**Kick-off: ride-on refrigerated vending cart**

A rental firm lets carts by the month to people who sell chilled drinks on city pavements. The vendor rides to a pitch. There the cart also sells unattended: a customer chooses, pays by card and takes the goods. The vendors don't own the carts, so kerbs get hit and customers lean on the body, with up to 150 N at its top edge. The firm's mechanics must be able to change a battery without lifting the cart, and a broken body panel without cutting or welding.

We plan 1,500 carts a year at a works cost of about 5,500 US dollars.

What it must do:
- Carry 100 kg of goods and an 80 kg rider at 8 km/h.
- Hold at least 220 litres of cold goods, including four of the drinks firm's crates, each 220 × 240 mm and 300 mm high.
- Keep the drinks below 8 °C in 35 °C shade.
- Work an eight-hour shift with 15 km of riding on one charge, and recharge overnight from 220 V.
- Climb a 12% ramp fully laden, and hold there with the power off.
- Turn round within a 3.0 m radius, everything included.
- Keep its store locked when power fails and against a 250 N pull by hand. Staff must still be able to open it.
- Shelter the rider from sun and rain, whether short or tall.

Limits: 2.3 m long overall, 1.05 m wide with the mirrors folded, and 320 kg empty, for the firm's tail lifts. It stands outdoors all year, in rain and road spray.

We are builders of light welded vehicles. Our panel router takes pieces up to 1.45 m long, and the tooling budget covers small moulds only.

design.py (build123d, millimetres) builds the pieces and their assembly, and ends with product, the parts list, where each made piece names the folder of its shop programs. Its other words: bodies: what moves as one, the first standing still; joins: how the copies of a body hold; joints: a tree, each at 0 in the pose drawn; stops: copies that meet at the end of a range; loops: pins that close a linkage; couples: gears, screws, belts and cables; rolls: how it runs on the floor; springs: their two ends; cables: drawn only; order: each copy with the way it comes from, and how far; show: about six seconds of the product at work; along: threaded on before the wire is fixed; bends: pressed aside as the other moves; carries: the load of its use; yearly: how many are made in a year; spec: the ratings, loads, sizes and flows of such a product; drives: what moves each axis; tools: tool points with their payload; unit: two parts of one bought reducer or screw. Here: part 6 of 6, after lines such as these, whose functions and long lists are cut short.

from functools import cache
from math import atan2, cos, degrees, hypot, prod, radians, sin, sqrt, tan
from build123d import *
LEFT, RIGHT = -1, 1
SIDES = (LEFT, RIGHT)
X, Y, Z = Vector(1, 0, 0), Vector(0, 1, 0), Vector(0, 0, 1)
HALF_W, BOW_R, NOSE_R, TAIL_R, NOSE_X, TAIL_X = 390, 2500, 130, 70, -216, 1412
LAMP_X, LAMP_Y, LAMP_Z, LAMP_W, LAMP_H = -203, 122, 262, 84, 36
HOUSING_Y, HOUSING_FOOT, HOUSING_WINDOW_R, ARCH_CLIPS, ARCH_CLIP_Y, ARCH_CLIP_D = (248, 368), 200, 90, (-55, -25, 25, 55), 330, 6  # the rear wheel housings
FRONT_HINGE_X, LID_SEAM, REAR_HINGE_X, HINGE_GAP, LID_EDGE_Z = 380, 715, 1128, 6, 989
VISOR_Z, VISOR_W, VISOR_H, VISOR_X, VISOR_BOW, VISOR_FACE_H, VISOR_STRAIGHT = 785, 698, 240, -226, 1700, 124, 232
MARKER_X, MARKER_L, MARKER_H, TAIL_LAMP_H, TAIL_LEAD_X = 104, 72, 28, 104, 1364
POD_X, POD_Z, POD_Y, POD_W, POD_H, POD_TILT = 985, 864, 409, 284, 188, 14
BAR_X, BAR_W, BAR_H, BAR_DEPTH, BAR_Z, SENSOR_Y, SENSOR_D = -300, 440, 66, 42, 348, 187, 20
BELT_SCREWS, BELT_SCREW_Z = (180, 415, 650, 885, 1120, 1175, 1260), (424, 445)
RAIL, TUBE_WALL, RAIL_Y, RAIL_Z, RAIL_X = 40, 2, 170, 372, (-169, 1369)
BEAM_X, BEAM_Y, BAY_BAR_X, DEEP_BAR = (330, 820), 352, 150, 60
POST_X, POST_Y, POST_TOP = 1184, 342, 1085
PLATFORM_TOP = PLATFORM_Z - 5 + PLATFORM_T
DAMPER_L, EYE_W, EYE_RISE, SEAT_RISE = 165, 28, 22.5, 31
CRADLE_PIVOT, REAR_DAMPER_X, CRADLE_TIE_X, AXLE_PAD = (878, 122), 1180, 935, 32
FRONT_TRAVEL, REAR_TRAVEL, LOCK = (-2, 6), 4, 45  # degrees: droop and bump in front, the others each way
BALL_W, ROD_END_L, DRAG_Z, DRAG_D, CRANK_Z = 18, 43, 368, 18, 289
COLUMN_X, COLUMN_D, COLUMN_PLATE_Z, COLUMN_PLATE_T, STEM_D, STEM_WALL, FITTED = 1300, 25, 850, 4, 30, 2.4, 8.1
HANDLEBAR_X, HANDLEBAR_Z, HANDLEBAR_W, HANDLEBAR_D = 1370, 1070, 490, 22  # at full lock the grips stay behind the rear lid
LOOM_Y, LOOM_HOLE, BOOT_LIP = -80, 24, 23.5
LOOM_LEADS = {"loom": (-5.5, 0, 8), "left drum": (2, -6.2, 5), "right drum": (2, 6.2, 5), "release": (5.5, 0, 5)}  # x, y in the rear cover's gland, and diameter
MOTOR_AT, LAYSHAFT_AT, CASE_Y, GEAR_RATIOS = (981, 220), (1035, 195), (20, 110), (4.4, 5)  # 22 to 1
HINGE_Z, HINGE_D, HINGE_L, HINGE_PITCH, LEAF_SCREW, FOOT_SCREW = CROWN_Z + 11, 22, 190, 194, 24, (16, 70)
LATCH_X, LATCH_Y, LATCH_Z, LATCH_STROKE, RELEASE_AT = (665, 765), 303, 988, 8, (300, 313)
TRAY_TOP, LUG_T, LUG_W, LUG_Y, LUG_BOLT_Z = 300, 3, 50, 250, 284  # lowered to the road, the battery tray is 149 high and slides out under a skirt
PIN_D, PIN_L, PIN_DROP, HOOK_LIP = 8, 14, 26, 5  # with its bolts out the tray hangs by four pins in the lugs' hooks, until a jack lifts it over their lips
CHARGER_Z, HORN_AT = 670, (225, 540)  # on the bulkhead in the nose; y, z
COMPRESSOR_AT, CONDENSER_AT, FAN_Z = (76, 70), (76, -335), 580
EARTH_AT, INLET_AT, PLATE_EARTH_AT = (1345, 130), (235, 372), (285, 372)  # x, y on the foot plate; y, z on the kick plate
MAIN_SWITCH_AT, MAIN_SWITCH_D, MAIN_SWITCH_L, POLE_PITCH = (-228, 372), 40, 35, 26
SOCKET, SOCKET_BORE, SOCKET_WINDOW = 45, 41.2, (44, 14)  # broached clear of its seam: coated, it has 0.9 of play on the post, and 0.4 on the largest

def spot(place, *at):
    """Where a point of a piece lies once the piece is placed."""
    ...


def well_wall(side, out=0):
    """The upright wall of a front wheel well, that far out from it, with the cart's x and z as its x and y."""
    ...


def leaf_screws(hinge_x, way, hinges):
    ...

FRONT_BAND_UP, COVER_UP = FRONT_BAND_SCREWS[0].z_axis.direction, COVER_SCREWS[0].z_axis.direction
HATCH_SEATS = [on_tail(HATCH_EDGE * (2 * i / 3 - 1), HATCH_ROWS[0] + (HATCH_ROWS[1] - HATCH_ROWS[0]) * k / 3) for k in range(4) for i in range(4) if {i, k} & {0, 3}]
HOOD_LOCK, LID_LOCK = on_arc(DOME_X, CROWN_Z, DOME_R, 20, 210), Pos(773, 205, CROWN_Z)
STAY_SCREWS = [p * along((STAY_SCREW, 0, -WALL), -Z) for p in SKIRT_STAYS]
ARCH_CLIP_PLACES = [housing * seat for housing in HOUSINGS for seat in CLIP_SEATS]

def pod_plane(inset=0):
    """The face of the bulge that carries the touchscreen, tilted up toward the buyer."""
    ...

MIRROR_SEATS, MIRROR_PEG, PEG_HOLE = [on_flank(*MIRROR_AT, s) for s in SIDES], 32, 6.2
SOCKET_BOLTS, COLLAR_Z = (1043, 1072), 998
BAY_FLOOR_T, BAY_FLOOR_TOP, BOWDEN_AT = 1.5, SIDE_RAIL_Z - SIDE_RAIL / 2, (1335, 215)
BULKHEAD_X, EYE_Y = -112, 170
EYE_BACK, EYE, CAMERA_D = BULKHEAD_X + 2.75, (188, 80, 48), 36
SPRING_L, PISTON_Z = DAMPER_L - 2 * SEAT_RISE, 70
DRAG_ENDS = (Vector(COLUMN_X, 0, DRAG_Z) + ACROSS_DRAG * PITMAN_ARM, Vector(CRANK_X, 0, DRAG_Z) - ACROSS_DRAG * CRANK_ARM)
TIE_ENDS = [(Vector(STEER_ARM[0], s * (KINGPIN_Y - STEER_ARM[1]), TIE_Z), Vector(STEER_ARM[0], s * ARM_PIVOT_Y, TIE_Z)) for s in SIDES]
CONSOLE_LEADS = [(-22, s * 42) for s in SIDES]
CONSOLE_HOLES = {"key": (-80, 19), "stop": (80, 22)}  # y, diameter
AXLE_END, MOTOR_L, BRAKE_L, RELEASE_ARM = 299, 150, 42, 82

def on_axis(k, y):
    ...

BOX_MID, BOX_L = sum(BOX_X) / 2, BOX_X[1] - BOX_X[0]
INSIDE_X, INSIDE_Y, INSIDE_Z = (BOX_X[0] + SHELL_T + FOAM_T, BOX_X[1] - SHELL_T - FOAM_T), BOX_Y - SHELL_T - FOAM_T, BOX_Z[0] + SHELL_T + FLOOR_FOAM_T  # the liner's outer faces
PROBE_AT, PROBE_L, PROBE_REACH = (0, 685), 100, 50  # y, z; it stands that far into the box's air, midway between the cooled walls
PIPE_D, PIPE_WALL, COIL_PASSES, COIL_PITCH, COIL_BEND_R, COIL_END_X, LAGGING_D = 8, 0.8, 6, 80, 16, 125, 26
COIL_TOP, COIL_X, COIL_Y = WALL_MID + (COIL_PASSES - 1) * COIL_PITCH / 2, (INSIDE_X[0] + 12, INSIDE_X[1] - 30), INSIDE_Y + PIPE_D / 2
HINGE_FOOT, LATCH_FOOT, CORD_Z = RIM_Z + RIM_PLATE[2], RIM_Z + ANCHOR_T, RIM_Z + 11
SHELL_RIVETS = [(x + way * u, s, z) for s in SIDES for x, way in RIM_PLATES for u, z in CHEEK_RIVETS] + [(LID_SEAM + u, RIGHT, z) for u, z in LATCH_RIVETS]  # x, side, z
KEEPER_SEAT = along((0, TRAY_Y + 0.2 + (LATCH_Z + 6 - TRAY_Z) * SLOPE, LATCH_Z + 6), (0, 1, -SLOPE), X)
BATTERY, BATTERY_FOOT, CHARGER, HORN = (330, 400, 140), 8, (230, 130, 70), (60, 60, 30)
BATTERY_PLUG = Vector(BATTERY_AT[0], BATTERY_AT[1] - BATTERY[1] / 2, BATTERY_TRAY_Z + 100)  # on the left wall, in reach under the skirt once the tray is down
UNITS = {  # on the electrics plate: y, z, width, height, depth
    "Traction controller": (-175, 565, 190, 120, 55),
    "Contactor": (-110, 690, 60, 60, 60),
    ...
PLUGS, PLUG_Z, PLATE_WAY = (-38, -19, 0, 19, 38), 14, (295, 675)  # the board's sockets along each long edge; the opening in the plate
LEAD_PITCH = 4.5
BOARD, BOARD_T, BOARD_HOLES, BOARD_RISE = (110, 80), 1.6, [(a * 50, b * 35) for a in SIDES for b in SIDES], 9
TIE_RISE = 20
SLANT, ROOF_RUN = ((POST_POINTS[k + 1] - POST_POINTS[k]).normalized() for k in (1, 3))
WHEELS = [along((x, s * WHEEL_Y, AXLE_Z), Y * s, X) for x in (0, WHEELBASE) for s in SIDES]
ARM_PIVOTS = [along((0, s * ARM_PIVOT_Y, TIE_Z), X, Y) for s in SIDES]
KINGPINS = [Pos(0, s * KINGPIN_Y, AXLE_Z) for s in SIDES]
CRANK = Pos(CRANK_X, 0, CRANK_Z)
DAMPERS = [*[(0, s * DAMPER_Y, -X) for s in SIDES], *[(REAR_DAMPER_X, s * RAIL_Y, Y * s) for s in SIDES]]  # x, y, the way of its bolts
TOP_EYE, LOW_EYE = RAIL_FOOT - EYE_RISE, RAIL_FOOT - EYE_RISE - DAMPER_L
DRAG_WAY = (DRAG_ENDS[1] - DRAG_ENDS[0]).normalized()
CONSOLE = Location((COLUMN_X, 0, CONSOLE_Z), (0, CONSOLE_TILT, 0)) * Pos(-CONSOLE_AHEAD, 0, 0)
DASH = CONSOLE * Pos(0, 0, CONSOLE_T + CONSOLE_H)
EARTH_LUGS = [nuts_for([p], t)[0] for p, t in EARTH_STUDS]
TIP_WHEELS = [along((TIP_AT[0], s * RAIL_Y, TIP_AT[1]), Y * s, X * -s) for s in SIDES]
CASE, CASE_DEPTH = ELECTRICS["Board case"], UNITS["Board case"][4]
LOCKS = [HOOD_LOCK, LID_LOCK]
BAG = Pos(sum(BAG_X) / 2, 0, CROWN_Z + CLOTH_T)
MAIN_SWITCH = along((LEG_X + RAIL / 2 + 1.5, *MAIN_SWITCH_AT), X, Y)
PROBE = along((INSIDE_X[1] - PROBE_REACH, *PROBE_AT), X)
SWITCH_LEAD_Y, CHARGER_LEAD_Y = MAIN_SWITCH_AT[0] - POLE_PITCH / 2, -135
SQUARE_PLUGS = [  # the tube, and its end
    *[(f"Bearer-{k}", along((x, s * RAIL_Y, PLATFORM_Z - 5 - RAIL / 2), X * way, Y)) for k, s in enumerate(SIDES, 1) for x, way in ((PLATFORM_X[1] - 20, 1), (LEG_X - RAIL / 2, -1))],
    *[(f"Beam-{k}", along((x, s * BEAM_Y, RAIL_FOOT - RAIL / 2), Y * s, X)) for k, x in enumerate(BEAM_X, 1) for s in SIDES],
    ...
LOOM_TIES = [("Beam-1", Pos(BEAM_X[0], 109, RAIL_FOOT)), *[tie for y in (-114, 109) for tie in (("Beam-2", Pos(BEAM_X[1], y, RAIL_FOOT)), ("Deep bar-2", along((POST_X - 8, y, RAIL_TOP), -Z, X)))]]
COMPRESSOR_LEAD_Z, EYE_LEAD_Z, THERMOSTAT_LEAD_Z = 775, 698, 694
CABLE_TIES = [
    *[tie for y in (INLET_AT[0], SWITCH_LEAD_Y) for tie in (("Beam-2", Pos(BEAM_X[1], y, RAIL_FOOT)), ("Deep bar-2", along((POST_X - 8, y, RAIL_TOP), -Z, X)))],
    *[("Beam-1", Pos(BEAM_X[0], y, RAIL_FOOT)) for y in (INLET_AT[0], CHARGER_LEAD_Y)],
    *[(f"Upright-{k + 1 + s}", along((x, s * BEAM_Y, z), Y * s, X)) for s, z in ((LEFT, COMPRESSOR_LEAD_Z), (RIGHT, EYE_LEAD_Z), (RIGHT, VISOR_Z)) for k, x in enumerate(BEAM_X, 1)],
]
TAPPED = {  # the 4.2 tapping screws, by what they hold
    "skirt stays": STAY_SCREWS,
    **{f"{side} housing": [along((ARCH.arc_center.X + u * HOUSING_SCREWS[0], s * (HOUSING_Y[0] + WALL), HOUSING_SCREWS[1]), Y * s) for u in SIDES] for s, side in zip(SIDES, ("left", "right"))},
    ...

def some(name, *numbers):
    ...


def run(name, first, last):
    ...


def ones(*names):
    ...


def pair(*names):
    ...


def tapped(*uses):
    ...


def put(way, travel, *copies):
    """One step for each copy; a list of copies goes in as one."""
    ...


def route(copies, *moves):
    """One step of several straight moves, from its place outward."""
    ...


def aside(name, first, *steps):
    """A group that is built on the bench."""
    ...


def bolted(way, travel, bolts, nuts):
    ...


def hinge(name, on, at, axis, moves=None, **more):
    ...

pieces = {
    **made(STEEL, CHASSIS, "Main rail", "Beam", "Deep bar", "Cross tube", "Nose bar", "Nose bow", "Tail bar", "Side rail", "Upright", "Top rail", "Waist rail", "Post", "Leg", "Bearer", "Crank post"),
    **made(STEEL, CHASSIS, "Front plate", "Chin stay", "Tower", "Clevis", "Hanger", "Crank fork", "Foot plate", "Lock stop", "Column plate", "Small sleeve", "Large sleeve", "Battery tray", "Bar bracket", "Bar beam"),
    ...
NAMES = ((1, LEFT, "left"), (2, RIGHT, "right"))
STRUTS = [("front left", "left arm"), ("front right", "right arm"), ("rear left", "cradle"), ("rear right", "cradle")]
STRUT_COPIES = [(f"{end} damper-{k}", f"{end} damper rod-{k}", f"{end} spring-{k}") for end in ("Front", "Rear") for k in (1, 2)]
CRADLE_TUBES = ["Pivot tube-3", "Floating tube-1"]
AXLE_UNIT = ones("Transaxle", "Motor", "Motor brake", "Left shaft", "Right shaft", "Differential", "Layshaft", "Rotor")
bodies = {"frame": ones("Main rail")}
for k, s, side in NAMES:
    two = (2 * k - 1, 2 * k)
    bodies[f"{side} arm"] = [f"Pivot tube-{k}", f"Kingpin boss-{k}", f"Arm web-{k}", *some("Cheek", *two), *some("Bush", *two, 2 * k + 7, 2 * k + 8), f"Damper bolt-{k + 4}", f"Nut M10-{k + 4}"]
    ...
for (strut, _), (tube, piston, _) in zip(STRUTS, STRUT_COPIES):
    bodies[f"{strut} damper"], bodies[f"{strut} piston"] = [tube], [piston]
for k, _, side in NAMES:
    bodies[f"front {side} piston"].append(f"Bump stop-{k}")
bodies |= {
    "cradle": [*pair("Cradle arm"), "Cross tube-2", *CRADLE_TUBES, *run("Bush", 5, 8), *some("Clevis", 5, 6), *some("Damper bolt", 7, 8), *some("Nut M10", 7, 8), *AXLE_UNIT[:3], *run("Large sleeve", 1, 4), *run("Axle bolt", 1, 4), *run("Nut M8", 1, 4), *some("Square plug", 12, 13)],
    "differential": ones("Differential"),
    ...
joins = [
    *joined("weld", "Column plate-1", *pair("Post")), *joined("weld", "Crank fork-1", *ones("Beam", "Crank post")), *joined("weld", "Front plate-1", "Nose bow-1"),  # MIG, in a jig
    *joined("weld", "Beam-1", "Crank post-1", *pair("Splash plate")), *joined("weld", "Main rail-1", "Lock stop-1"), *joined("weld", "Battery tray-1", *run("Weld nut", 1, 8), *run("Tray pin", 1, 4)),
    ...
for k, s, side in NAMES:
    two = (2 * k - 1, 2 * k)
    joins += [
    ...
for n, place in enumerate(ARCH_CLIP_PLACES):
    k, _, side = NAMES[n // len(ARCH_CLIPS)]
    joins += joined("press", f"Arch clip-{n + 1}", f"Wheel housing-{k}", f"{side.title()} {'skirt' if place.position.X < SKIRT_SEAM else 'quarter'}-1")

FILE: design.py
joints = [
    hinge("column", "frame", (COLUMN_X, 0, DRAG_Z), Z, range=[-LOCK, LOCK]),
    hinge("bellcrank", "frame", CRANK.position, Z),
    {"name": "drag link", "type": "ball", "on": "column", "moves": "drag link", "at": list(DRAG_ENDS[0]), "axis": list(DRAG_WAY)},
    hinge("cradle", "frame", (CRADLE_PIVOT[0], 0, CRADLE_PIVOT[1]), -Y, range=[-REAR_TRAVEL, REAR_TRAVEL]),
    *[hinge(name, "cradle", on_axis(k, sum(CASE_Y) / 2), -Y) for k, name in enumerate(("differential", "layshaft", "rotor"))],
    hinge("hood", "frame", (FRONT_HINGE_X, 0, HINGE_Z), Y, range=[0, 90], holds_by=ones("Hinge base", "Hinge leaf"), after={"hood lock": 90}),
    hinge("front lid", "frame", (FRONT_HINGE_X, 0, HINGE_Z), -Y, range=[0, 90], holds_by=["Hinge base-2", "Hinge leaf-2"], after={"front latch": LATCH_STROKE}),
    hinge("rear lid", "frame", (REAR_HINGE_X, 0, HINGE_Z), Y, range=[0, 90], holds_by=["Hinge base-4", "Hinge leaf-4"], after={"rear latch": LATCH_STROKE, "lid lock": 90}),
    *[hinge(f"{name.lower()} lock", on, place.position, place.z_axis.direction, range=[0, 90], holds_by=ones(f"{name} lock", f"{name} lock plug")) for name, on, place in zip(("Hood", "Lid"), ("hood", "rear lid"), LOCKS)],
    *[{"name": name, "type": "slide", "on": "frame", "moves": name, "at": [x, LATCH_Y, LATCH_Z], "axis": list(Y), "range": [0, LATCH_STROKE]} for name, x in zip(("front latch", "rear latch"), LATCH_X)],
    hinge("fan", "frame", (CONDENSER_AT[0], CONDENSER_AT[1] + 32, FAN_Z), Y),
    {"name": "bag", "type": "slide", "on": "rear lid", "moves": "bag", "at": list(BAG.position), "axis": list(-Y), "range": [0, 700], "loose": True},
]
loops = [{"between": ["drag link", "bellcrank"], "type": "ball", "at": list(DRAG_ENDS[1])}]
for k, s, side in NAMES:
    outer, inner = TIE_ENDS[k - 1]
    joints += [
        hinge(f"{side} arm", "frame", ARM_PIVOTS[k - 1].position, X * s, range=list(FRONT_TRAVEL)),
        hinge(f"{side} knuckle", f"{side} arm", KINGPINS[k - 1].position, Z),
        hinge(f"front {side} wheel", f"{side} knuckle", WHEELS[k - 1].position, -Y),
        hinge(f"rear {side} wheel", "cradle", WHEELS[k + 1].position, -Y),
        hinge(f"{side} tip wheel", "frame", TIP_WHEELS[k - 1].position, -Y),
        {"name": f"{side} tie rod", "type": "ball", "on": f"{side} knuckle", "moves": f"{side} tie rod", "at": list(outer), "axis": list(Y)},
    ]
    loops.append({"between": [f"{side} tie rod", "bellcrank"], "type": "ball", "at": list(inner)})
for (strut, arm), (x, y, way) in zip(STRUTS, DAMPERS):
    joints += [hinge(f"{strut} damper", "frame", (x, y, TOP_EYE), way), {"name": f"{strut} piston", "type": "slide", "on": f"{strut} damper", "moves": f"{strut} piston", "at": [x, y, TOP_EYE - PISTON_Z], "axis": list(Z)}]
    loops.append({"between": [f"{strut} piston", arm], "at": [x, y, LOW_EYE], "axis": list(way)})


def bushed(first, way, sleeve):
    """Presses a bush into each end of a pivot tube and slides the sleeve through."""
    return put(way, 20, f"Bush-{first}") + put(-way, 20, f"Bush-{first + 1}") + put(way, 160, sleeve)


def both(steps):
    """The same steps on the left and on the right; steps takes the copy's number and the way out."""
    return steps(1, -Y) + steps(2, Y)


def front_corner(k, out):
    side, two = ("Left", "Right")[k - 1], (2 * k - 1, 2 * k)
    return [
        *aside(f"arm {k}", f"Pivot tube-{k}", put(-X, 50, f"Cheek-{two[0]}"), put(X, 50, f"Cheek-{two[1]}"), put(out, 30, f"Kingpin boss-{k}"), put(-Z, 20, f"Arm web-{k}"), bushed(two[0], X, f"Pivot sleeve-{k}"), bushed(2 * k + 7, Z, f"Kingpin-{k}")),
        *put(-Z, 80, f"@arm {k}"), *bolted(X, 142, f"Pivot bolt-{k}", f"Nut M12-{k}"),
        *aside(f"knuckle {k}", f"{side} yoke-1", put(out, 20, f"Stub axle-{k}")), *put(out, 60, f"@knuckle {k}"), *bolted(Z, 100, f"Kingpin bolt-{k}", f"Nut M12-{k + 4}"),
        *aside(f"hub {k}", f"Hub-{k}", put(-out, 20, [f"Bearing inner-{two[0]}", f"Bearing outer-{two[0]}"]), put(out, 50, f"Hub spacer-{k}"), put(out, 20, [f"Bearing inner-{two[1]}", f"Bearing outer-{two[1]}"])),
        *put(out, 90, f"@hub {k}", f"Axle washer-{k}", f"Axle nut-{k}"),
    ]


def tie_rod(k, out):
    a, b = 2 * k - 1, 2 * k
    return [
        *aside(f"tie rod {k}", f"Tie rod-{k}", put(out, 40, f"Jam nut-{a}", [f"Rod end-{a}", f"Rod ball-{a}"]), put(-out, 40, f"Jam nut-{b}", [f"Rod end-{b}", f"Rod ball-{b}"])),
        *put(X, 50, f"@tie rod {k}"), *bolted(Z, 45, some("Ball bolt", a, b), some("Nut M10", a + 8, b + 8)),
    ]


def wheel_on(k, out):
    return put(out, 80, [f"Rim-{k}", f"Tyre-{k}"], run("Wheel bolt", 4 * k - 3, 4 * k), f"Wheel cover-{k}")


def frame_side(k, out):
    return [
        *put(Z, 40, *some("Upright", 2 * k - 1, 2 * k), f"Post-{k}", f"Top rail-{k}"), *put(out, 40, f"Side rail-{k}", f"Waist rail-{k}", f"Housing stay-{k}"), *put(X, 40, f"Leg-{k}", f"Hanger-{k}"),
        *put(-Z, 40, f"Bearer-{k}", *some("Tip plate", 2 * k - 1, 2 * k)), *put(Z, 20, f"Mirror bracket-{k}"),
    ]


def body_side(k, out):
    side = ("left", "right")[k - 1]
    name, row, clips = side.title(), len(BELT_SCREWS), len(ARCH_CLIPS)
    skirt_screws, panel_screws = (run("Belt screw", n * row - row + 1, n * row) for n in (k, k + 2))
    return [
        *put(out, 150, f"Wheel housing-{k}"), *put(out, 25, tapped(f"{side} housing")), *put(out, 100, f"{name} skirt-1", f"{name} quarter-1"), *put(out, 25, skirt_screws),
        *[step for n in range(k * clips - clips, k * clips) for step in put(ARCH_CLIP_PLACES[n].z_axis.direction, 20, f"Arch clip-{n + 1}")],
        *put(STAY_SCREWS[2 * k - 1].z_axis.direction, 25, tapped("skirt stays")[2 * k - 2:2 * k]),
        *aside(f"{side} side", f"{name} panel-1", put(-out, 30, run("Cleat", 3 * k - 2, 3 * k), f"Corner cleat-{k}")), *put(out, 100, f"@{side} side"), *put(out, 25, panel_screws),
    ]


def mirror_on(k, out):
    normal = MIRROR_SEATS[k - 1].z_axis.direction
    return put(normal, 30, [f"{name}-{k}" for name in ("Mirror arm", "Stalk nut", "Mirror head", "Mirror glass")]) + route([f"Nut M8-{k + 9}"], normal * -70, Z * 200)


def upper_post(k, out):
    return [*aside(f"post {k}", f"Upper post-{k}", put(Vector(1, 0, -0.2).normalized(), 40, f"Brace-{k}"), put(ROOF_RUN, 20, f"Post plug-{k}", f"Brace plug-{k}")), *put(Z, 350, f"@post {k}"), *bolted(out, 60, f"Telescope screw-{k}", f"Nut M6-{k + 18}")]


def lined_tray(k, end):
    out = KEEPER_SEAT.z_axis.direction
    keeper = put(out, 20, f"Keeper-{k}") + bolted(out, 20, some("Keeper screw", 2 * k - 1, 2 * k), some("Nut M4", 2 * k + 3, 2 * k + 4))
    return aside(f"{end.lower()} tray", f"{end} tray-1", keeper, put(Z, 70, f"{end} lid foam-1"))


DASH_UP, HOOD_UP = CONSOLE.z_axis.direction, HOOD_LOCK.z_axis.direction
order = [
    {"put": ["Main rail-1"]}, *put(Y, 40, "Cross tube-1", "Main rail-2"), *put(-Z, 60, *pair("Beam", "Tower", "Chin stay"), "Tower brace-1", *run("Clevis", 1, 4), *run("Tray lug", 1, 4), *run("Skirt stay", 1, 4), "Crank post-1", "Lock stop-1"), *put(-X, 40, "Front plate-1", "Crank fork-1", *pair("Splash plate")),
    *put(Z, 40, *pair("Deep bar"), "Foot plate-1", "Nose bar-1", "Nose bow-1"), *both(frame_side), *put(Z, 40, "Tail bar-1"), *put(X, 60, "Column plate-1"), *both(lambda k, out: put(out, 60, f"Bay floor-{k}")),
    *put(Z, 45, run("Small sleeve", 1, 8)), *put(Z, 10, some("Loom bush", 1, 4, 5)), *both(lambda k, out: put(-out, 40, f"Lead bush-{k}")),
    *[step for name, places in (("Square plug", SQUARE_PLUGS[:-2]), ("Loom tie", LOOM_TIES), ("Cable tie", CABLE_TIES)) for k, (_, p) in enumerate(places, 1) for step in put(p.z_axis.direction, 20, f"{name}-{k}")],
    *put(-Z, 20, "Earth screw-1"), *put(Z, 20, "Earth lug-1", "Nut M6-11"),
    *put(-Z, 200, *[[*STRUT_COPIES[k - 1], f"Bump stop-{k}"] for k in (1, 2)]), *both(front_corner), *bolted(-X, 60, some("Damper bolt", 1, 2, 5, 6), some("Nut M10", 1, 2, 5, 6)),
    *aside("bellcrank", "Crank tube-1", put(-Z, 20, "Tie lever-1"), put(Z, 20, "Drag lever-1"), bushed(13, Z, "Crank sleeve-1")),
    {"put": ["@bellcrank"], "turn": {"at": list(CRANK.position), "axis": list(Z), "angle": -90}, "path": [[-50, 0, 0], [0, 0, -300]]}, *bolted(-Z, 190, "Crank bolt-1", "Nut M12-7"),
    *both(tie_rod),
    *aside("drag link", "Drag link-1", *[put(DRAG_WAY * s, 70, f"Drag stud-{k}", f"Jam nut-{k + 6}", f"Jam nut-{k + 4}", [f"Rod end-{k + 4}", f"Rod ball-{k + 4}"]) for k, s, _ in NAMES], put(Z, 45, "Ball bolt-5")),
    *put(-DRAG_WAY, 1300, "@drag link"), *bolted(-Z, 45, "Ball bolt-6", "Nut M10-14"),
    *route(ones("Assist unit", "Assist shaft"), Z * 130, X * 250), *put(-Z, 150, run("Assist bolt", 1, 4), "Pitman arm-1", "Nut M12-8", "Nut M10-13"),
    *put(Z, 400, "Column-1"), *bolted(-Y, 45, "Column bolt-1", "Nut M8-7"), *put(Z, 200, ones("Flange bearing", "Flange bearing ring")), *bolted(Z, 30, pair("Bearing bolt"), some("Nut M8", 5, 6)), *put(X, 20, "Set screw-1"),
    *aside("shell", "Shell-1", put(X, 30, "Shell back-1", "Pipe bush-3"), put(Z, 30, pair("Skid")), put(Z, 600, "Floor foam-1")),
    *aside("liner", "Liner-1", put(-X, 30, "Liner end-1"), put(X, 30, "Liner back-1"), put(-Y, 300, "Left coil-1"), put(Y, 20, "Coil coupling-1"), put(Y, 300, "Right coil-1"), put(-Y, 20, "Left foam-1"), put(Y, 20, "Right foam-1"), put(-X, 60, "End foam-1"), put(X, 60, "Back foam-1")),
    *aside("rim", "Box rim-1", put(-Z, 40, *ones("Mullion", "Top foam", "Ceiling", "Cam strike")), put(Z, 20, ones("Front gasket", "Rear gasket", "Release pull"))),
    *[step for k in (1, 2) for step in aside(f"rim plate {k}", f"Rim plate-{k}", put(-Y, 20, f"Rim cheek-{2 * k - 1}"), put(Y, 20, f"Rim cheek-{2 * k}"))],
    *aside(
        "cold box", "@shell", put(Z, 550, "@liner"), put(-X, 80, "Shell end-1", pair("Pipe bush")), put(X, 110, "Probe-1"), put(-Z, 70, "Drain-1"), put(Z, 70, "@rim"), put(Z, 110, "@rim plate 1", "@rim plate 2", "Latch plate-1"),
        *[put(Y * side, 20, [f"Shell rivet-{k}" for k, (_, s, _) in enumerate(SHELL_RIVETS, 1) if s == side]) for side in SIDES],
    ),
    *put(Z, 20, run("Box mount", 1, 10)), *put(Z, 720, "@cold box"), *put(-Z, 60, run("Box bolt", 1, 4)),
    *aside("cradle", "Cross tube-2", both(lambda k, out: put(out, 30, f"Cradle arm-{k}") + put(out, 80, CRADLE_TUBES[k - 1]) + put(Z, 20, f"Clevis-{k + 4}")), both(lambda k, out: bushed(2 * k + 3, out, f"Pivot sleeve-{k + 2}")), put(X, 20, some("Square plug", 12, 13)), put(Z, 60, run("Large sleeve", 1, 4), AXLE_UNIT), bolted(Z, 65, run("Axle bolt", 1, 4), run("Nut M8", 1, 4))),
    *put(-Z, 100, "@cradle"), *both(lambda k, out: bolted(out, 150, f"Pivot bolt-{k + 2}", f"Nut M12-{k + 2}") + put(X, 120, list(STRUT_COPIES[k + 1])) + bolted(out, 60, some("Damper bolt", k + 2, k + 6), some("Nut M10", k + 2, k + 6))),
    *aside(
        "battery tray", "Battery tray-1", put(X, 20, some("Weld nut", 1, 2), some("Tray pin", 1, 2)), put(-X, 20, some("Weld nut", 3, 4), some("Tray pin", 3, 4)), put(-Z, 20, run("Weld nut", 5, 8)),
        put(Z, 200, "Battery-1", run("Battery bolt", 1, 4)), put(-Y, 30, "Battery plug-1"),
    ),
    *route(["@battery tray"], Z * (HOOK_LIP + 0.2), Y * -(LUG_W / 2 + PIN_D), Z * -158, Y * -700), *put(-X, 25, some("Tray bolt", 1, 2)), *put(X, 25, some("Tray bolt", 3, 4)),
    *aside("electrics", "Electrics plate-1", put(X, 40, ones(*UNITS), tapped("units"), "Body board-1", run("Case screw", 1, 4), ones("Gland strip", "Lower gland strip"), "Case lid-1", run("Case screw", 5, 8))),
    *route(["@electrics"], X * 16, Y * 720), *put(X, 25, tapped("electrics plate")),
    *aside("cooling unit", "Cooling tray-1", put(Z, 30, run("Grommet", 1, 4), "Compressor-1"), bolted(Z, 30, run("Compressor bolt", 1, 4), run("Nut M6", 5, 8)), put(Z, 30, ones("Condenser", "Fan rotor"), tapped("condenser"))),
    *route(["@cooling unit"], Z * 12, X * -420), *put(Z, 25, tapped("cooling tray")), *put(-X, 60, pair("Tail lagging")),
    *aside("apron", "Apron-1", put(-X, 50, pair("Head lamp"))), *put(-X, 220, "@apron"), *put(well_wall(LEFT).z_axis.direction, 25, tapped("left chin")), *put(-well_wall(RIGHT).z_axis.direction, 25, tapped("right chin")),
    *aside("nose", "Nose-1", put(X, 20, "Grille-1"), put(-X, 20, "Trim-1")), *put(-X, 200, "@nose"),
    *[step for copy, place in zip(tapped("bow"), TAPPED["bow"]) for step in put(place.z_axis.direction, 25, copy)],
    *aside("bulkhead", "Bulkhead-1", put(X, 70, pair("Eye"), "Camera-1", tapped("eyes")), put(-X, 40, "Horn-1", tapped("horn"))), *put(Z, 520, "@bulkhead"), *put(Z, 600, tapped("bulkhead")),
    *route(["Charger-1"], X * 45, Z * 400), *put(X, 25, tapped("charger")),
    *put(-X, 200, "Front band-1"), *put(FRONT_BAND_UP, 25, tapped("front band")), *put(-X, 100, "Visor-1", "Front strip-1"),
    *put(-X, 60, "Bar bracket-1", pair("Bracket screw")),
    *aside("sensor bar", "Bar cover-1", put(X, 50, "Bar beam-1"), put(-X, 40, ["Sensor-1", "Sensor ring-1"], ["Sensor-2", "Sensor ring-2"]), put(X, 40, pair("Sensor nut"))), *put(-X, 60, "@sensor bar"), *bolted(Z, 30, pair("Bar bolt"), some("Nut M6", 9, 10)),
    *both(body_side), *put(Z, 25, tapped("cleats"), pair("Cleat screw")), *put(-Y, 30, "Text strip-1", tapped("text strip")), *put(-Y, 80, "Left band-1"), *put(Y, 80, "Right band-1"), *put(Z, 25, tapped("bands")), *both(mirror_on),
    *put(Z, 100, *[[f"Hinge base-{k}", f"Hinge leaf-{k}"] for k in (1, 2, 3)], run("Hinge screw", 1, 9)),
    *aside("hood", "Hood-1", put(-Z, 20, "Hinge strip-1", "Lock plate-1"), put(HOOD_UP, 30, ones("Hood lock", "Hood lock plug")), put(-HOOD_UP, 30, "Lock nut-1")), *put(-X, 60, "@hood"), *route(run("Leaf screw", 1, 3), Z * -20, X * 200, Z * 300),
    *[step for copy in ones("Hood cam", "Cam screw") for step in route([copy], HOOD_UP * -240, Y * 163, X * 1400)],
    *put(pod_plane().z_dir, 30, "Touchscreen-1"), *put(-Y, 60, "Card reader-1"),
    *aside("kick plate", "Kick plate-1", bolted(X, 30, "Charge inlet-1", "Inlet nut-1"), put(X, 40, "Main switch-1"), put(-X, 40, "Switch nut-1"), put(X, 20, "Earth screw-2"), put(-X, 20, "Earth lug-2", "Nut M6-12")),
    *aside("rear panel", "Rear panel-1", put(-X, 20, run("Hatch nut", 1, len(HATCH_SEATS)), pair("Rear cleat")), put(X, 20, "Hatch seal-1")), *put(X, 140, "@rear panel"), *put(Z, 20, some("Cleat screw", 3, 4)), *put(X, 40, tapped("rear panel"), "@kick plate", tapped("kick plate"), "Rear strip-1"),
    *put(Z, 220, "Cover seal-1", "Rear cover-1", "Column boot-1"), *put(COVER_UP, 25, pair("Cover screw"), "Loom gland-1"),
    *put(X, 30, "Hatch-1"), *[step for k, seat in enumerate(HATCH_SEATS, 1) for step in put(seat.z_axis.direction, 20, f"Hatch screw-{k}")],
    *both(lambda k, out: put(out, 60, f"Side strip-{k}", f"Marker lamp-{k}", f"Marker bezel-{k}", f"Tail housing-{k}", f"Tail lamp-{k}") + wheel_on(k, out) + wheel_on(k + 2, out)),
    *put(Z, 40, "Platform-1"), *bolted(Z, 60, run("Platform screw", 1, 4), run("Nut M6", 1, 4)), *put(Z, 20, "Mat-1"),
    *both(lambda k, out: put(out, 20, f"Platform strip-{k}") + put(-Z, 50, [f"Tip wheel-{k}", f"Tip wheel tube-{k}"]) + bolted(out, 65, f"Tip bolt-{k}", f"Nut M8-{k + 11}")),
    *put(Z, 540, *run("Crate", 1, 4)), *put(Z, 30, *[[f"Latch-{k}", f"Latch bolt-{k}"] for k in (1, 2)], run("Latch screw", 1, 4)),
    *lined_tray(1, "Front"), *lined_tray(2, "Rear"),
    *aside("front lid", "Front lid-1", put(-Z, 40, "Hinge strip-2", "@front tray"), put(Z, 30, pair("Lid rest"))),
    *aside("rear lid", "Rear lid-1", put(-Z, 20, "Lock plate-2"), put(Z, 100, ones("Lid lock", "Lid lock plug")), put(-Z, 100, "Lock nut-2", "Hinge strip-3", "@rear tray", "Lock bush-1", "Lid cam-1", "Cam screw-2"), put(Z, 30, *[[f"Hinge base-{k}", f"Hinge leaf-{k}"] for k in (4, 5)]), route(run("Leaf screw", 10, 15), Z * -20, X * -5, Z * -100)),
    {"put": ["@front lid"], "path": [[36, 0, 0], [0, 0, 120]], "aside": {"Latch bolt-1": [0, LATCH_STROKE, 0]}}, *[step for k, (_, y) in enumerate(leaf_screws(FRONT_HINGE_X, 1, SIDES), 4) for step in route([f"Leaf screw-{k}"], Z * -25, Y * (-305 - y), X * 400, Z * 300)],  # past the tray, while the rear lid is off
    {"put": ["@rear lid"], "path": [[24, 0, 0], [0, 0, 120]], "aside": {"Latch bolt-2": [0, LATCH_STROKE, 0]}}, *put(Z, 100, run("Security screw", 1, 6)),
    *aside("console", "Console-1", put(DASH_UP, 40, ones("Dash display", "Key switch", "Stop button")), put(-DASH_UP, 40, ones("Key nut", "Button nut"))),
    *aside(
        "handlebar", "Stem-1", both(lambda k, out: put(out, 20, f"Bar plate-{k}")), put(Y, 330, "Handlebar-1"), put(DASH_UP, 30, "Console plate-1", some("Loom bush", 2, 3)),
        put(DASH_UP, 40, "@console"), put(DASH_UP, 20, run("Console screw", 1, 4)), put(-DASH_UP, 10, run("Nut M4", 1, 4)),
        put(-Y, 180, "Brake lever-1"), put(Y, 180, "Release lever-1"), both(lambda k, out: put(out, 170, f"Switch pod-{k}", f"Grip-{k}", f"Bar end-{k}")),
    ),
    *both(lambda k, out: aside(f"lower post {k}", f"Lower post-{k}", put(-Z, 160, f"Post sleeve-{k}"), put(-out, 30, f"Spigot-{k}"), put(-Z, 30, f"Socket cap-{k}", f"Socket-{k}"), put(Z, 40, f"Post sleeve-{k + 2}"))),
    *aside("posts", "Cross bar-1", both(lambda k, out: put(out, 30, f"@lower post {k}"))),
    *put(Z, 110, pair("Post collar")), *put(Z, 70, "@posts"), *both(lambda k, out: bolted(out, 60, some("Post screw", k, k + 2, k + 4), some("Nut M6", k + 12, k + 14, k + 16))), *put(X, 20, some("Set screw", 2, 3)),
    *put(Z, 100, "@handlebar"), *bolted(-Y, 45, pair("Stem bolt"), some("Nut M8", 8, 9)),
    *both(upper_post), *aside("roof", "Roof-1", put(-Z, 20, pair("Roof edge"))), *put(Z, 80, "@roof"), *put(Z, 30, run("Roof spacer", 1, 4)), *both(lambda k, out: put(out, 65, some("Roof screw", 2 * k - 1, 2 * k)) + route(some("Nut M6", 2 * k + 19, 2 * k + 20), out * -25, Z * -120, X * 600)),
    {"put": [*run("Lower clip", 1, 4), *run("Upper clip", 1, 4)], "in_place": "opened"}, *put(-X, 60, "Screen-1"),
    *bolted(-X, 20, run("Screen screw", 1, 4), run("Nut M5", 1, 4)), *bolted(SLANT.cross(Y), 20, run("Screen screw", 5, 8), run("Nut M5", 5, 8)),
    *put(Z, 40, "Cloth-1", [*ones("Bag", "Bag straps"), *pair("Bag buckle")]),
]


def cable(d, finish, *corners, on="frame", first=(), last=(), bend=3.2):
    """Runs straight from corner to corner, and round each with a radius of bend x d. first and last name the bodies that carry its end points."""
    points = [Vector(c) for c in corners]
    ways = [(b - a).normalized() for a, b in zip(points, points[1:])]
    through = [(points[0], ways[0])]
    for corner, before, after in zip(points[1:], ways, ways[1:]):
        back = bend * d * tan(radians(before.get_angle(after)) / 2)
        through += [(corner - before * back, before), (corner + after * back, after)]
    through.append((points[-1], ways[-1]))
    carriers = [*first, *[on] * (len(through) - len(first) - len(last)), *last]
    return {"d": d, "finish": finish, "through": [[body, [round(v, 1) for v in p], [round(v, 3) for v in way]] for body, (p, way) in zip(carriers, through)]}


def from_board(plug, row, rise, place=0):
    """From a socket of the lower or upper row straight out of the case to that height."""
    x, y, z = spot(CASE, PLUGS[plug] + place * LEAD_PITCH, row * (BOARD[1] / 2 - 1), PLUG_Z)
    return (x, y, z), (x, y, rise)


def under_floor(plug, s, z):
    """From the lower row forward between the rails."""
    start, corner = from_board(plug, -1, z, s)
    return start, corner, (300, corner[1], z)


def to_nose(plug, s, z):
    """On through the towers' windows."""
    y = 8 * plug + 4 * s - 10
    return *under_floor(plug, s, RAIL_Z), (150, 90 + y, z), (90, y, z), (-90, y, z)


def under_bar(side, a, b):
    """A short lead between two fittings on the handlebar, each given by its distance from the bar's end and its radius."""
    points = [(HANDLEBAR_X, side * (HANDLEBAR_W / 2 - u), HANDLEBAR_Z - drop) for u, drop in (a, (a[0], 40), (b[0], 40), b)]
    return cable(2.5, SHEATH, *points, on="column")


def through_gland(lead, *heights):
    """Straight down through the rear cover and the column plate."""
    x, y, _ = LOOM_LEADS[lead]
    return [(COLUMN_X + x, LOOM_Y + y, z) for z in heights]


def through_bay_floor(side, x, y, *heights):
    """Upright in the grommet of a bay floor, that far from its middle."""
    return [(BOWDEN_AT[0] + x, side * (BOWDEN_AT[1] + y), z) for z in heights]


RED, EARTH, SHEATH, COPPER, CHANNEL_Y = "red rubber", "green rubber", "black rubber", "copper", BEAM_Y + TIE_RISE
POLES = [spot(MAIN_SWITCH, s * POLE_PITCH / 2, 0, -MAIN_SWITCH_L) for s in SIDES]
RELEASE_END = Vector(MOTOR_AT[0], CASE_Y[0] - MOTOR_L - BRAKE_L, MOTOR_AT[1] + RELEASE_ARM)
PLUS, MINUS = (BATTERY_PLUG + Vector(s * 13, -22, 26) for s in SIDES)
CAPILLARY = [(x, -150 + 3 * k, z) for k, (x, z) in enumerate([(60, 880), (160, 880), (160, 780), (60, 780)] * 6)]  # six turns; 0.7 bore, 2.5 m long

# 220 V AC, 3 A: fused inlet to the charger in the nose, three cores, and earth wires to studs of their own on frame and kick plate.
#   The charger feeds the pack through the 10 A fuse, and while it is plugged in it holds the drive off by a core to the controller.
# 48 V, 55 A peak: battery, main switch, 80 A fuse, contactor, traction controller (16 mm2); the 15 A fuse feeds the converter. With the
#   main switch off, nothing beyond it is live. The controller feeds the motor's three phases and reads its Hall sensors in one cable, and
#   releases the spring brake by another. Key switch and stop button lie in series with the contactor's coil, in the handlebar loom: either
#   one cuts the drive and drops the brake, and the controller's enable lead then stops the steering motor. Throttle, horn button, turn
#   switch, brake lever, release lever and mat go to the controller.
# 12 V, 40 A from the converter, one fuse to each output: steering motor 15 A and compressor 15 A (it takes 7.75 with the fan), each with
#   its own driver (the compressor's runs the fan), kiosk computer 5 A with touchscreen, card reader and camera, body board 6 A, handlebar 5 A.
# The body board switches head, tail, stop and turn lamps (the side markers flash with the latter), the latches and the horn, which also
#   beeps in reverse. It feeds eyes, text strip and sensors, reads probe and lid contacts, and talks RS-485 with controller and computer.
#   It is the thermostat: by a lead of its own to the compressor's driver it starts the cooling at 5 degrees C and stops it at 2.
# The battery's two leads are all that goes to its tray. They lie in a loop ahead of the rear beam, long enough to let it down to the road.
cables = [
    cable(8, SHEATH, (1386.5, *INLET_AT), (290, *INLET_AT), (210, 203, 378), (-29, 203, 378), (-29, 203, 640), (-75, 165, 640), (-75, CHARGER[0] / 2, 640)),
    cable(3, EARTH, (1386.5, INLET_AT[0], INLET_AT[1] + 8), (EARTH_AT[0], INLET_AT[0], INLET_AT[1] + 8), spot(EARTH_LUGS[0], 0, 70, 2), spot(EARTH_LUGS[0], 0, 18, 2)),
    cable(3, EARTH, (1386.5, INLET_AT[0], INLET_AT[1] - 8), (1365, INLET_AT[0], INLET_AT[1] - 8), spot(EARTH_LUGS[1], 0, 40, 44), spot(EARTH_LUGS[1], 0, 40, 2), spot(EARTH_LUGS[1], 0, 18, 2)),
    cable(6, SHEATH, (-75, -CHARGER[0] / 2, 625), (-75, -150, 625), (-32, -150, 590), (-32, CHARGER_LEAD_Y, 402), (45, CHARGER_LEAD_Y, 402), (100, CHARGER_LEAD_Y, 369), (1236, CHARGER_LEAD_Y, 369), (1236, CHARGER_LEAD_Y, 505)),
    cable(4, RED, (-75, -CHARGER[0] / 2, 640), (-75, -150, 640), (-24, -150, 598), (-24, CHARGER_LEAD_Y, 410), (48, CHARGER_LEAD_Y, 410), (104, CHARGER_LEAD_Y, 375), (1222, CHARGER_LEAD_Y, 375), (1222, CHARGER_LEAD_Y, 440), (1222, -295, 440), (1222, -295, 645), (1222, -262, 645), (1222, -262, 672)),
    cable(3, SHEATH, (1243, -88, 505), (1243, -88, 444), (1243, -28, 444)),
    cable(9, RED, PLUS, (PLUS.X, PLUS.Y, 326), (395, PLUS.Y, 326), (395, -272, RAIL_Z), (640, -272, RAIL_Z), (760, SWITCH_LEAD_Y, RAIL_Z), POLES[0]),
    cable(9, RED, POLES[1], *through_bay_floor(LEFT, 5, 0, RAIL_Z, 540), (1270, -335, 600), (1222, -335, 690), (1222, -290, 690)),
    cable(9, RED, (1222, -210, 690), (1222, -140, 690)),
    cable(9, RED, (1230, -120, 660), (1230, -120, 625)),
    cable(9, SHEATH, MINUS, (MINUS.X, MINUS.Y, 341), (425, MINUS.Y, 341), (425, -285, 341), (670, -285, 330), (670, -112, 330), (760, -112, RAIL_Z), (1222, -112, RAIL_Z), (1222, -112, 505)),
    cable(4, SHEATH, (1246, -95, 625), (1246, -95, 660)),
    cable(6, RED, (1222, -240, 708), (1222, -240, 755)),
    cable(6, SHEATH, (1238, -180, 625), (1238, -180, 755)),
    cable(12, SHEATH, (1222, -90, 505), (1222, -90, RAIL_Z), (MOTOR_AT[0], -90, RAIL_Z), (MOTOR_AT[0], -90, MOTOR_AT[1] + 56), last=["cradle"]),
    cable(5, SHEATH, (1222, -101, 505), (1222, -101, RAIL_Z), (1100, -101, RAIL_Z), (1040, -101, 335), (MOTOR_AT[0], -141, 335), (MOTOR_AT[0], -141, MOTOR_AT[1] + 46), last=["cradle"]),
    cable(3, SHEATH, (1429, -100, PLATFORM_TOP + 2), (1366, -100, PLATFORM_TOP + 2), (1366, -100, 560), (1261, -100, 560)),
    cable(8, SHEATH, (1232, -115, 785), (1232, -60, 785), (1252, -60, 452), (1252, -28, 452)),
    cable(7, SHEATH, (1226, -265, COMPRESSOR_LEAD_Z), (1226, -CHANNEL_Y, COMPRESSOR_LEAD_Z), (76, -CHANNEL_Y, COMPRESSOR_LEAD_Z), (76, 170, 740), (76, 170, 579)),
    cable(3, SHEATH, (60, 180, 579), (60, 180, 632), (24, -250, 632), (24, -292, 632)),
    cable(6, SHEATH, (1220, -115, 800), (1220, 65, 800)),
    cable(6, SHEATH, *from_board(0, -1, 495), (1220, -30, 495), (1220, -30, 765), (1220, -115, 765)),
    cable(5, SHEATH, (1238, 65, 812), (1238, 40, 812), (1272, 10, 812), (1272, -CHANNEL_Y, 812), (POD_X, -CHANNEL_Y, 820), spot(pod_plane().location, 0, -31, -12)),
    cable(4, SHEATH, (1235, 90, 820), (1235, 90, 836), (1235, -364, 836)),
    cable(4, SHEATH, (1226, 235, VISOR_Z), (1226, CHANNEL_Y, VISOR_Z), (40, CHANNEL_Y, VISOR_Z), (40, 0, VISOR_Z), (EYE_BACK, 0, VISOR_Z)),
    cable(4, SHEATH, *from_board(0, 1, 662), (1232, -45, 662), (1232, -45, 605), (1232, -80, 605)),
    cable(4, SHEATH, *from_board(1, 1, 710)),
    cable(3, SHEATH, *from_board(2, 1, PROBE_AT[1] - 20, 1), (1230, 106, PROBE_AT[1]), (1230, 288, PROBE_AT[1]), (1185, 288, PROBE_AT[1]), (1185, *PROBE_AT), spot(PROBE, 0, 0, PROBE_L)),
    cable(3, SHEATH, *from_board(2, 1, THERMOSTAT_LEAD_Z, -1), (1238, 110, THERMOSTAT_LEAD_Z), (1238, CHANNEL_Y, THERMOSTAT_LEAD_Z), (92, CHANNEL_Y, THERMOSTAT_LEAD_Z), (92, 185, 650), (92, 185, 579)),
    cable(5, SHEATH, *from_board(3, 1, EYE_LEAD_Z), (1228, CHANNEL_Y, EYE_LEAD_Z), (20, CHANNEL_Y, EYE_LEAD_Z), (0, EYE_Y + 3, VISOR_Z), (EYE_BACK, EYE_Y + 3, VISOR_Z)),
    cable(5, SHEATH, (EYE_BACK, EYE_Y - 3, VISOR_Z), (-80, EYE_Y - 3, VISOR_Z), (-80, 0, VISOR_Z + 20), (-80, 3 - EYE_Y, VISOR_Z), (EYE_BACK, 3 - EYE_Y, VISOR_Z)),
    cable(5, SHEATH, (EYE_BACK, -EYE_Y - 3, VISOR_Z), (0, -EYE_Y - 3, VISOR_Z), (120, -322, 885), (200, -360, 948), (350, -360, 948)),
    cable(4, SHEATH, *from_board(4, 1, 668), (1220, 302, 668), (1160, 302, 668), (1160, 326, 760), (1160, 326, 984), (1090, 305, 984), (LATCH_X[1] + 24, 305, 984)),
    cable(4, SHEATH, (LATCH_X[1] - 24, 305, 984), (LATCH_X[0] + 24, 305, 984)),
    *[cable(3, RED, (a, RELEASE_AT[1], CORD_Z), (b - 24, RELEASE_AT[1], CORD_Z)) for a, b in zip((RELEASE_AT[0] + 15, LATCH_X[0] + 24), LATCH_X)],  # the release cord
    *[cable(3.5, SHEATH, *from_board(1, -1, 515, s), (1296, s * 100, 515), (1312, s * 250, 470), (TAIL_LEAD_X, s * 330, BELT_SCREW_Z[1]), (TAIL_LEAD_X, s * 398, BELT_SCREW_Z[1])) for s in SIDES],
    *[cable(3.5, SHEATH, *under_floor(2, s, RAIL_Z + 10), (MARKER_X, 90 + 10 * s, RAIL_Z + 10), (MARKER_X, 90 + 10 * s, BELT_SCREW_Z[1]), (MARKER_X, s * HALF_W, BELT_SCREW_Z[1])) for s in SIDES],
    *[cable(3.5, SHEATH, *to_nose(3, s, 334), (-130, s * 135, 334), (-225, s * 135, 334), (-245, s * SENSOR_Y, BAR_Z), (BAR_X + 30, s * SENSOR_Y, BAR_Z)) for s in SIDES],
    *[cable(3.5, SHEATH, *to_nose(4, s, 320), (-130, s * LAMP_Y, LAMP_Z), (LAMP_X + 40, s * LAMP_Y, LAMP_Z)) for s in SIDES],
    cable(3.5, SHEATH, *to_nose(4, 0, 325), (-128, 22, 325), (-128, 22, 470), (-128, HORN_AT[0], 470), (-128, HORN_AT[0], HORN_AT[1] - HORN[1] / 2)),
    # The handlebar loom hangs in a drip loop, and enters the controller from below
    cable(8, SHEATH, (1240, -160, 505), (1240, -160, 455), (1294, -160, 455), (1294, -160, 600), *through_gland("loom", 720, 960), (1240, -75, 1040), spot(CONSOLE, *CONSOLE_LEADS[0], -45), spot(DASH, *CONSOLE_LEADS[0], -20), last=["column"] * 3),
    *[cable(4, SHEATH, spot(DASH, 0, s * 54.8, -14), spot(DASH, 0, y - s * d / 2, -14), on="column") for s, (y, d) in zip(SIDES, CONSOLE_HOLES.values())],
    *[cable(4, SHEATH, (HANDLEBAR_X - 28, s * (HANDLEBAR_W / 2 - 137), HANDLEBAR_Z + 9), spot(CONSOLE, -22, s * 49, -30), spot(DASH, -22, s * 49, -20), on="column") for s in SIDES],
    *[under_bar(s, *ends) for s in SIDES for ends in (((134, 25), (115, 20)), ((171, 17), (146, 25)))],
    *[
        cable(5, SHEATH, (x, 180 - HANDLEBAR_W / 2, HANDLEBAR_Z), (x, -30, HANDLEBAR_Z - 20), (HANDLEBAR_X + 10, -40 + 10 * s, HANDLEBAR_Z - 70), *through_gland(f"{side} drum", 965, 800), (1340, LOOM_Y + 40 * s, 740),
              *through_bay_floor(s, -5, 3, 620, 340), (1135, s * 225, 205), (1135, s * (AXLE_END - 5), 205), first=["column"] * 3, last=["cradle"] * 3, bend=6)
        for (_, s, side), x in zip(NAMES, (HANDLEBAR_X - 50, HANDLEBAR_X - 40))
    ],

    cable(5, SHEATH, (HANDLEBAR_X - 40, HANDLEBAR_W / 2 - 180, HANDLEBAR_Z), (HANDLEBAR_X - 40, 38, HANDLEBAR_Z - 25), (1340, -40, 1005), *through_gland("release", 965, 815), (1345, -100, 755),
          *through_bay_floor(LEFT, -5, -3, 600, RELEASE_END.Z), (RELEASE_END.X, -212, RELEASE_END.Z), RELEASE_END, first=["column"] * 3, last=["cradle"] * 3, bend=6),
    cable(2, "steel", RELEASE_END, RELEASE_END + Y * (BRAKE_L - 24), on="cradle"),
    cable(6, COPPER, (101, -15, 514), (101, -200, 514), (142, -260, 480), (142, -317, 480)),
    cable(2, COPPER, (136, -311, 720), (136, -311, 745), (60, -150, 745), *CAPILLARY, (60, -128, COIL_TOP), (60, -COIL_Y, COIL_TOP), (COIL_END_X, -COIL_Y, COIL_TOP), bend=8),
    cable(LAGGING_D, "black foam", (COIL_END_X, COIL_Y, COIL_TOP), (25, COIL_Y, COIL_TOP), (25, -125, 790), (76, -125, 554), (76, -20, 554)),  # the suction line: 8 mm copper in 9 mm of closed-cell lagging
    *[cable(3, SHEATH, (POST_X + SOCKET / 2, s * POST_Y, COLLAR_Z + 8), (POST_X + 60, s * POST_Y, COLLAR_Z + 8), (POST_X + 60, s * POST_Y, 968), (POST_X + RAIL / 2, s * POST_Y, 968), bend=6) for s in SIDES],  # the collars' lanyards
]

LEVEL = {"left arm": 0, "right arm": 0}

product = {
    "name": "Refrigerated vending cart",
    "yearly": 1500,
    "pieces": pieces,
    "bodies": bodies,
    "joins": joins,
    "joints": joints,
    "loops": loops,
    "stops": [
        *[{"joint": name, "at": 90, "between": [f"Hinge base-{k}", f"Hinge leaf-{k}"]} for name, k in (("hood", 1), ("front lid", 2), ("rear lid", 4))],
        *[{"joint": "column", "at": s * LOCK, "between": ones("Pitman arm", "Lock stop")} for s in SIDES],
    ],
    "couples": [
        *[{"follows": f"rear {side} wheel", "drive": "differential", "ratio": 1, "between": ones(f"{side.title()} shaft", "Differential"), "unit": True} for _, _, side in NAMES],
        {"follows": "layshaft", "drive": "differential", "ratio": -GEAR_RATIOS[1], "between": ones("Layshaft", "Differential"), "unit": True},
        {"follows": "rotor", "drive": "layshaft", "ratio": -GEAR_RATIOS[0], "between": ones("Rotor", "Layshaft"), "unit": True},
    ],
    "springs": [{"copy": spring, "from": [f"{strut} damper", [x, y, TOP_EYE - SEAT_RISE]], "to": [f"{strut} piston", [x, y, LOW_EYE + SEAT_RISE]]} for (strut, _), (_, _, spring), (x, y, _) in zip(STRUTS, STRUT_COPIES, DAMPERS)],
    "bends": [[f"Bump stop-{k}", f"Front damper-{k}"] for k in (1, 2)],
    "rolls": {"along": list(-X), "wheels": [[f"{end} {side} wheel", f"Tyre-{k + n}"] for end, n in (("front", 0), ("rear", 2)) for k, _, side in NAMES], "driven_by": "rear left wheel"},
    # With the box empty and a rider of 100 kg the front wheels lift at 145 N m on the axle. The controller's 55 A limit gives 125, and the
    # spring brake 6 x 22 = 132. Laden, a 15% ramp asks 120 to climb and 110 to hold.
    "drives": [
        {"joint": "differential", "by": ones("Motor", "Rotor"), "rated": 58, "peak": 125, "speed": 770, "brake": True},
        {"joint": "column", "by": ones("Assist unit", "Assist shaft"), "rated": 20, "peak": 35, "speed": 90},
        *[{"joint": name, "by": [f"Latch-{k}", f"Latch bolt-{k}"], "rated": 60, "peak": 90, "speed": 27} for k, name in enumerate(("front latch", "rear latch"), 1)],
        {"joint": "fan", "by": ones("Condenser", "Fan rotor"), "rated": 0.01, "peak": 0.02, "speed": 12000},
    ],
    "tools": [{"on": "Liner-1", "at": [BOX_MID, 0, INSIDE_Z], "payload_kg": 100}],
    "carries": [{"on": ["Liner-1"], "newtons": 1000}, {"on": ["Mat-1"], "newtons": 800}],
    "cables": cables,
    "order": order,
    "show": [
        {"move": {"differential": 200, "column": 35, **LEVEL}, "seconds": 1.5},
        {"move": {"differential": 380, "column": -35, **LEVEL}, "seconds": 1.5},
        {"move": {"differential": 450, "column": 0, **LEVEL}, "seconds": 1},
        {"move": {"front latch": LATCH_STROKE}, "seconds": 0.3},
        {"move": {"front lid": 85, "fan": 720}, "seconds": 1.2},
        {"move": {"front lid": 0}, "seconds": 1},
        {"move": {"front latch": 0}, "seconds": 0.3},
    ],
    "spec": {
        "grams": 253000,
        "volts": 48,
        "watts": 1200,
        "loads": [{"in": coil, "bar": 12} for coil in ones("Left coil", "Right coil")],  # the refrigerant, standing on a hot day
    },
}
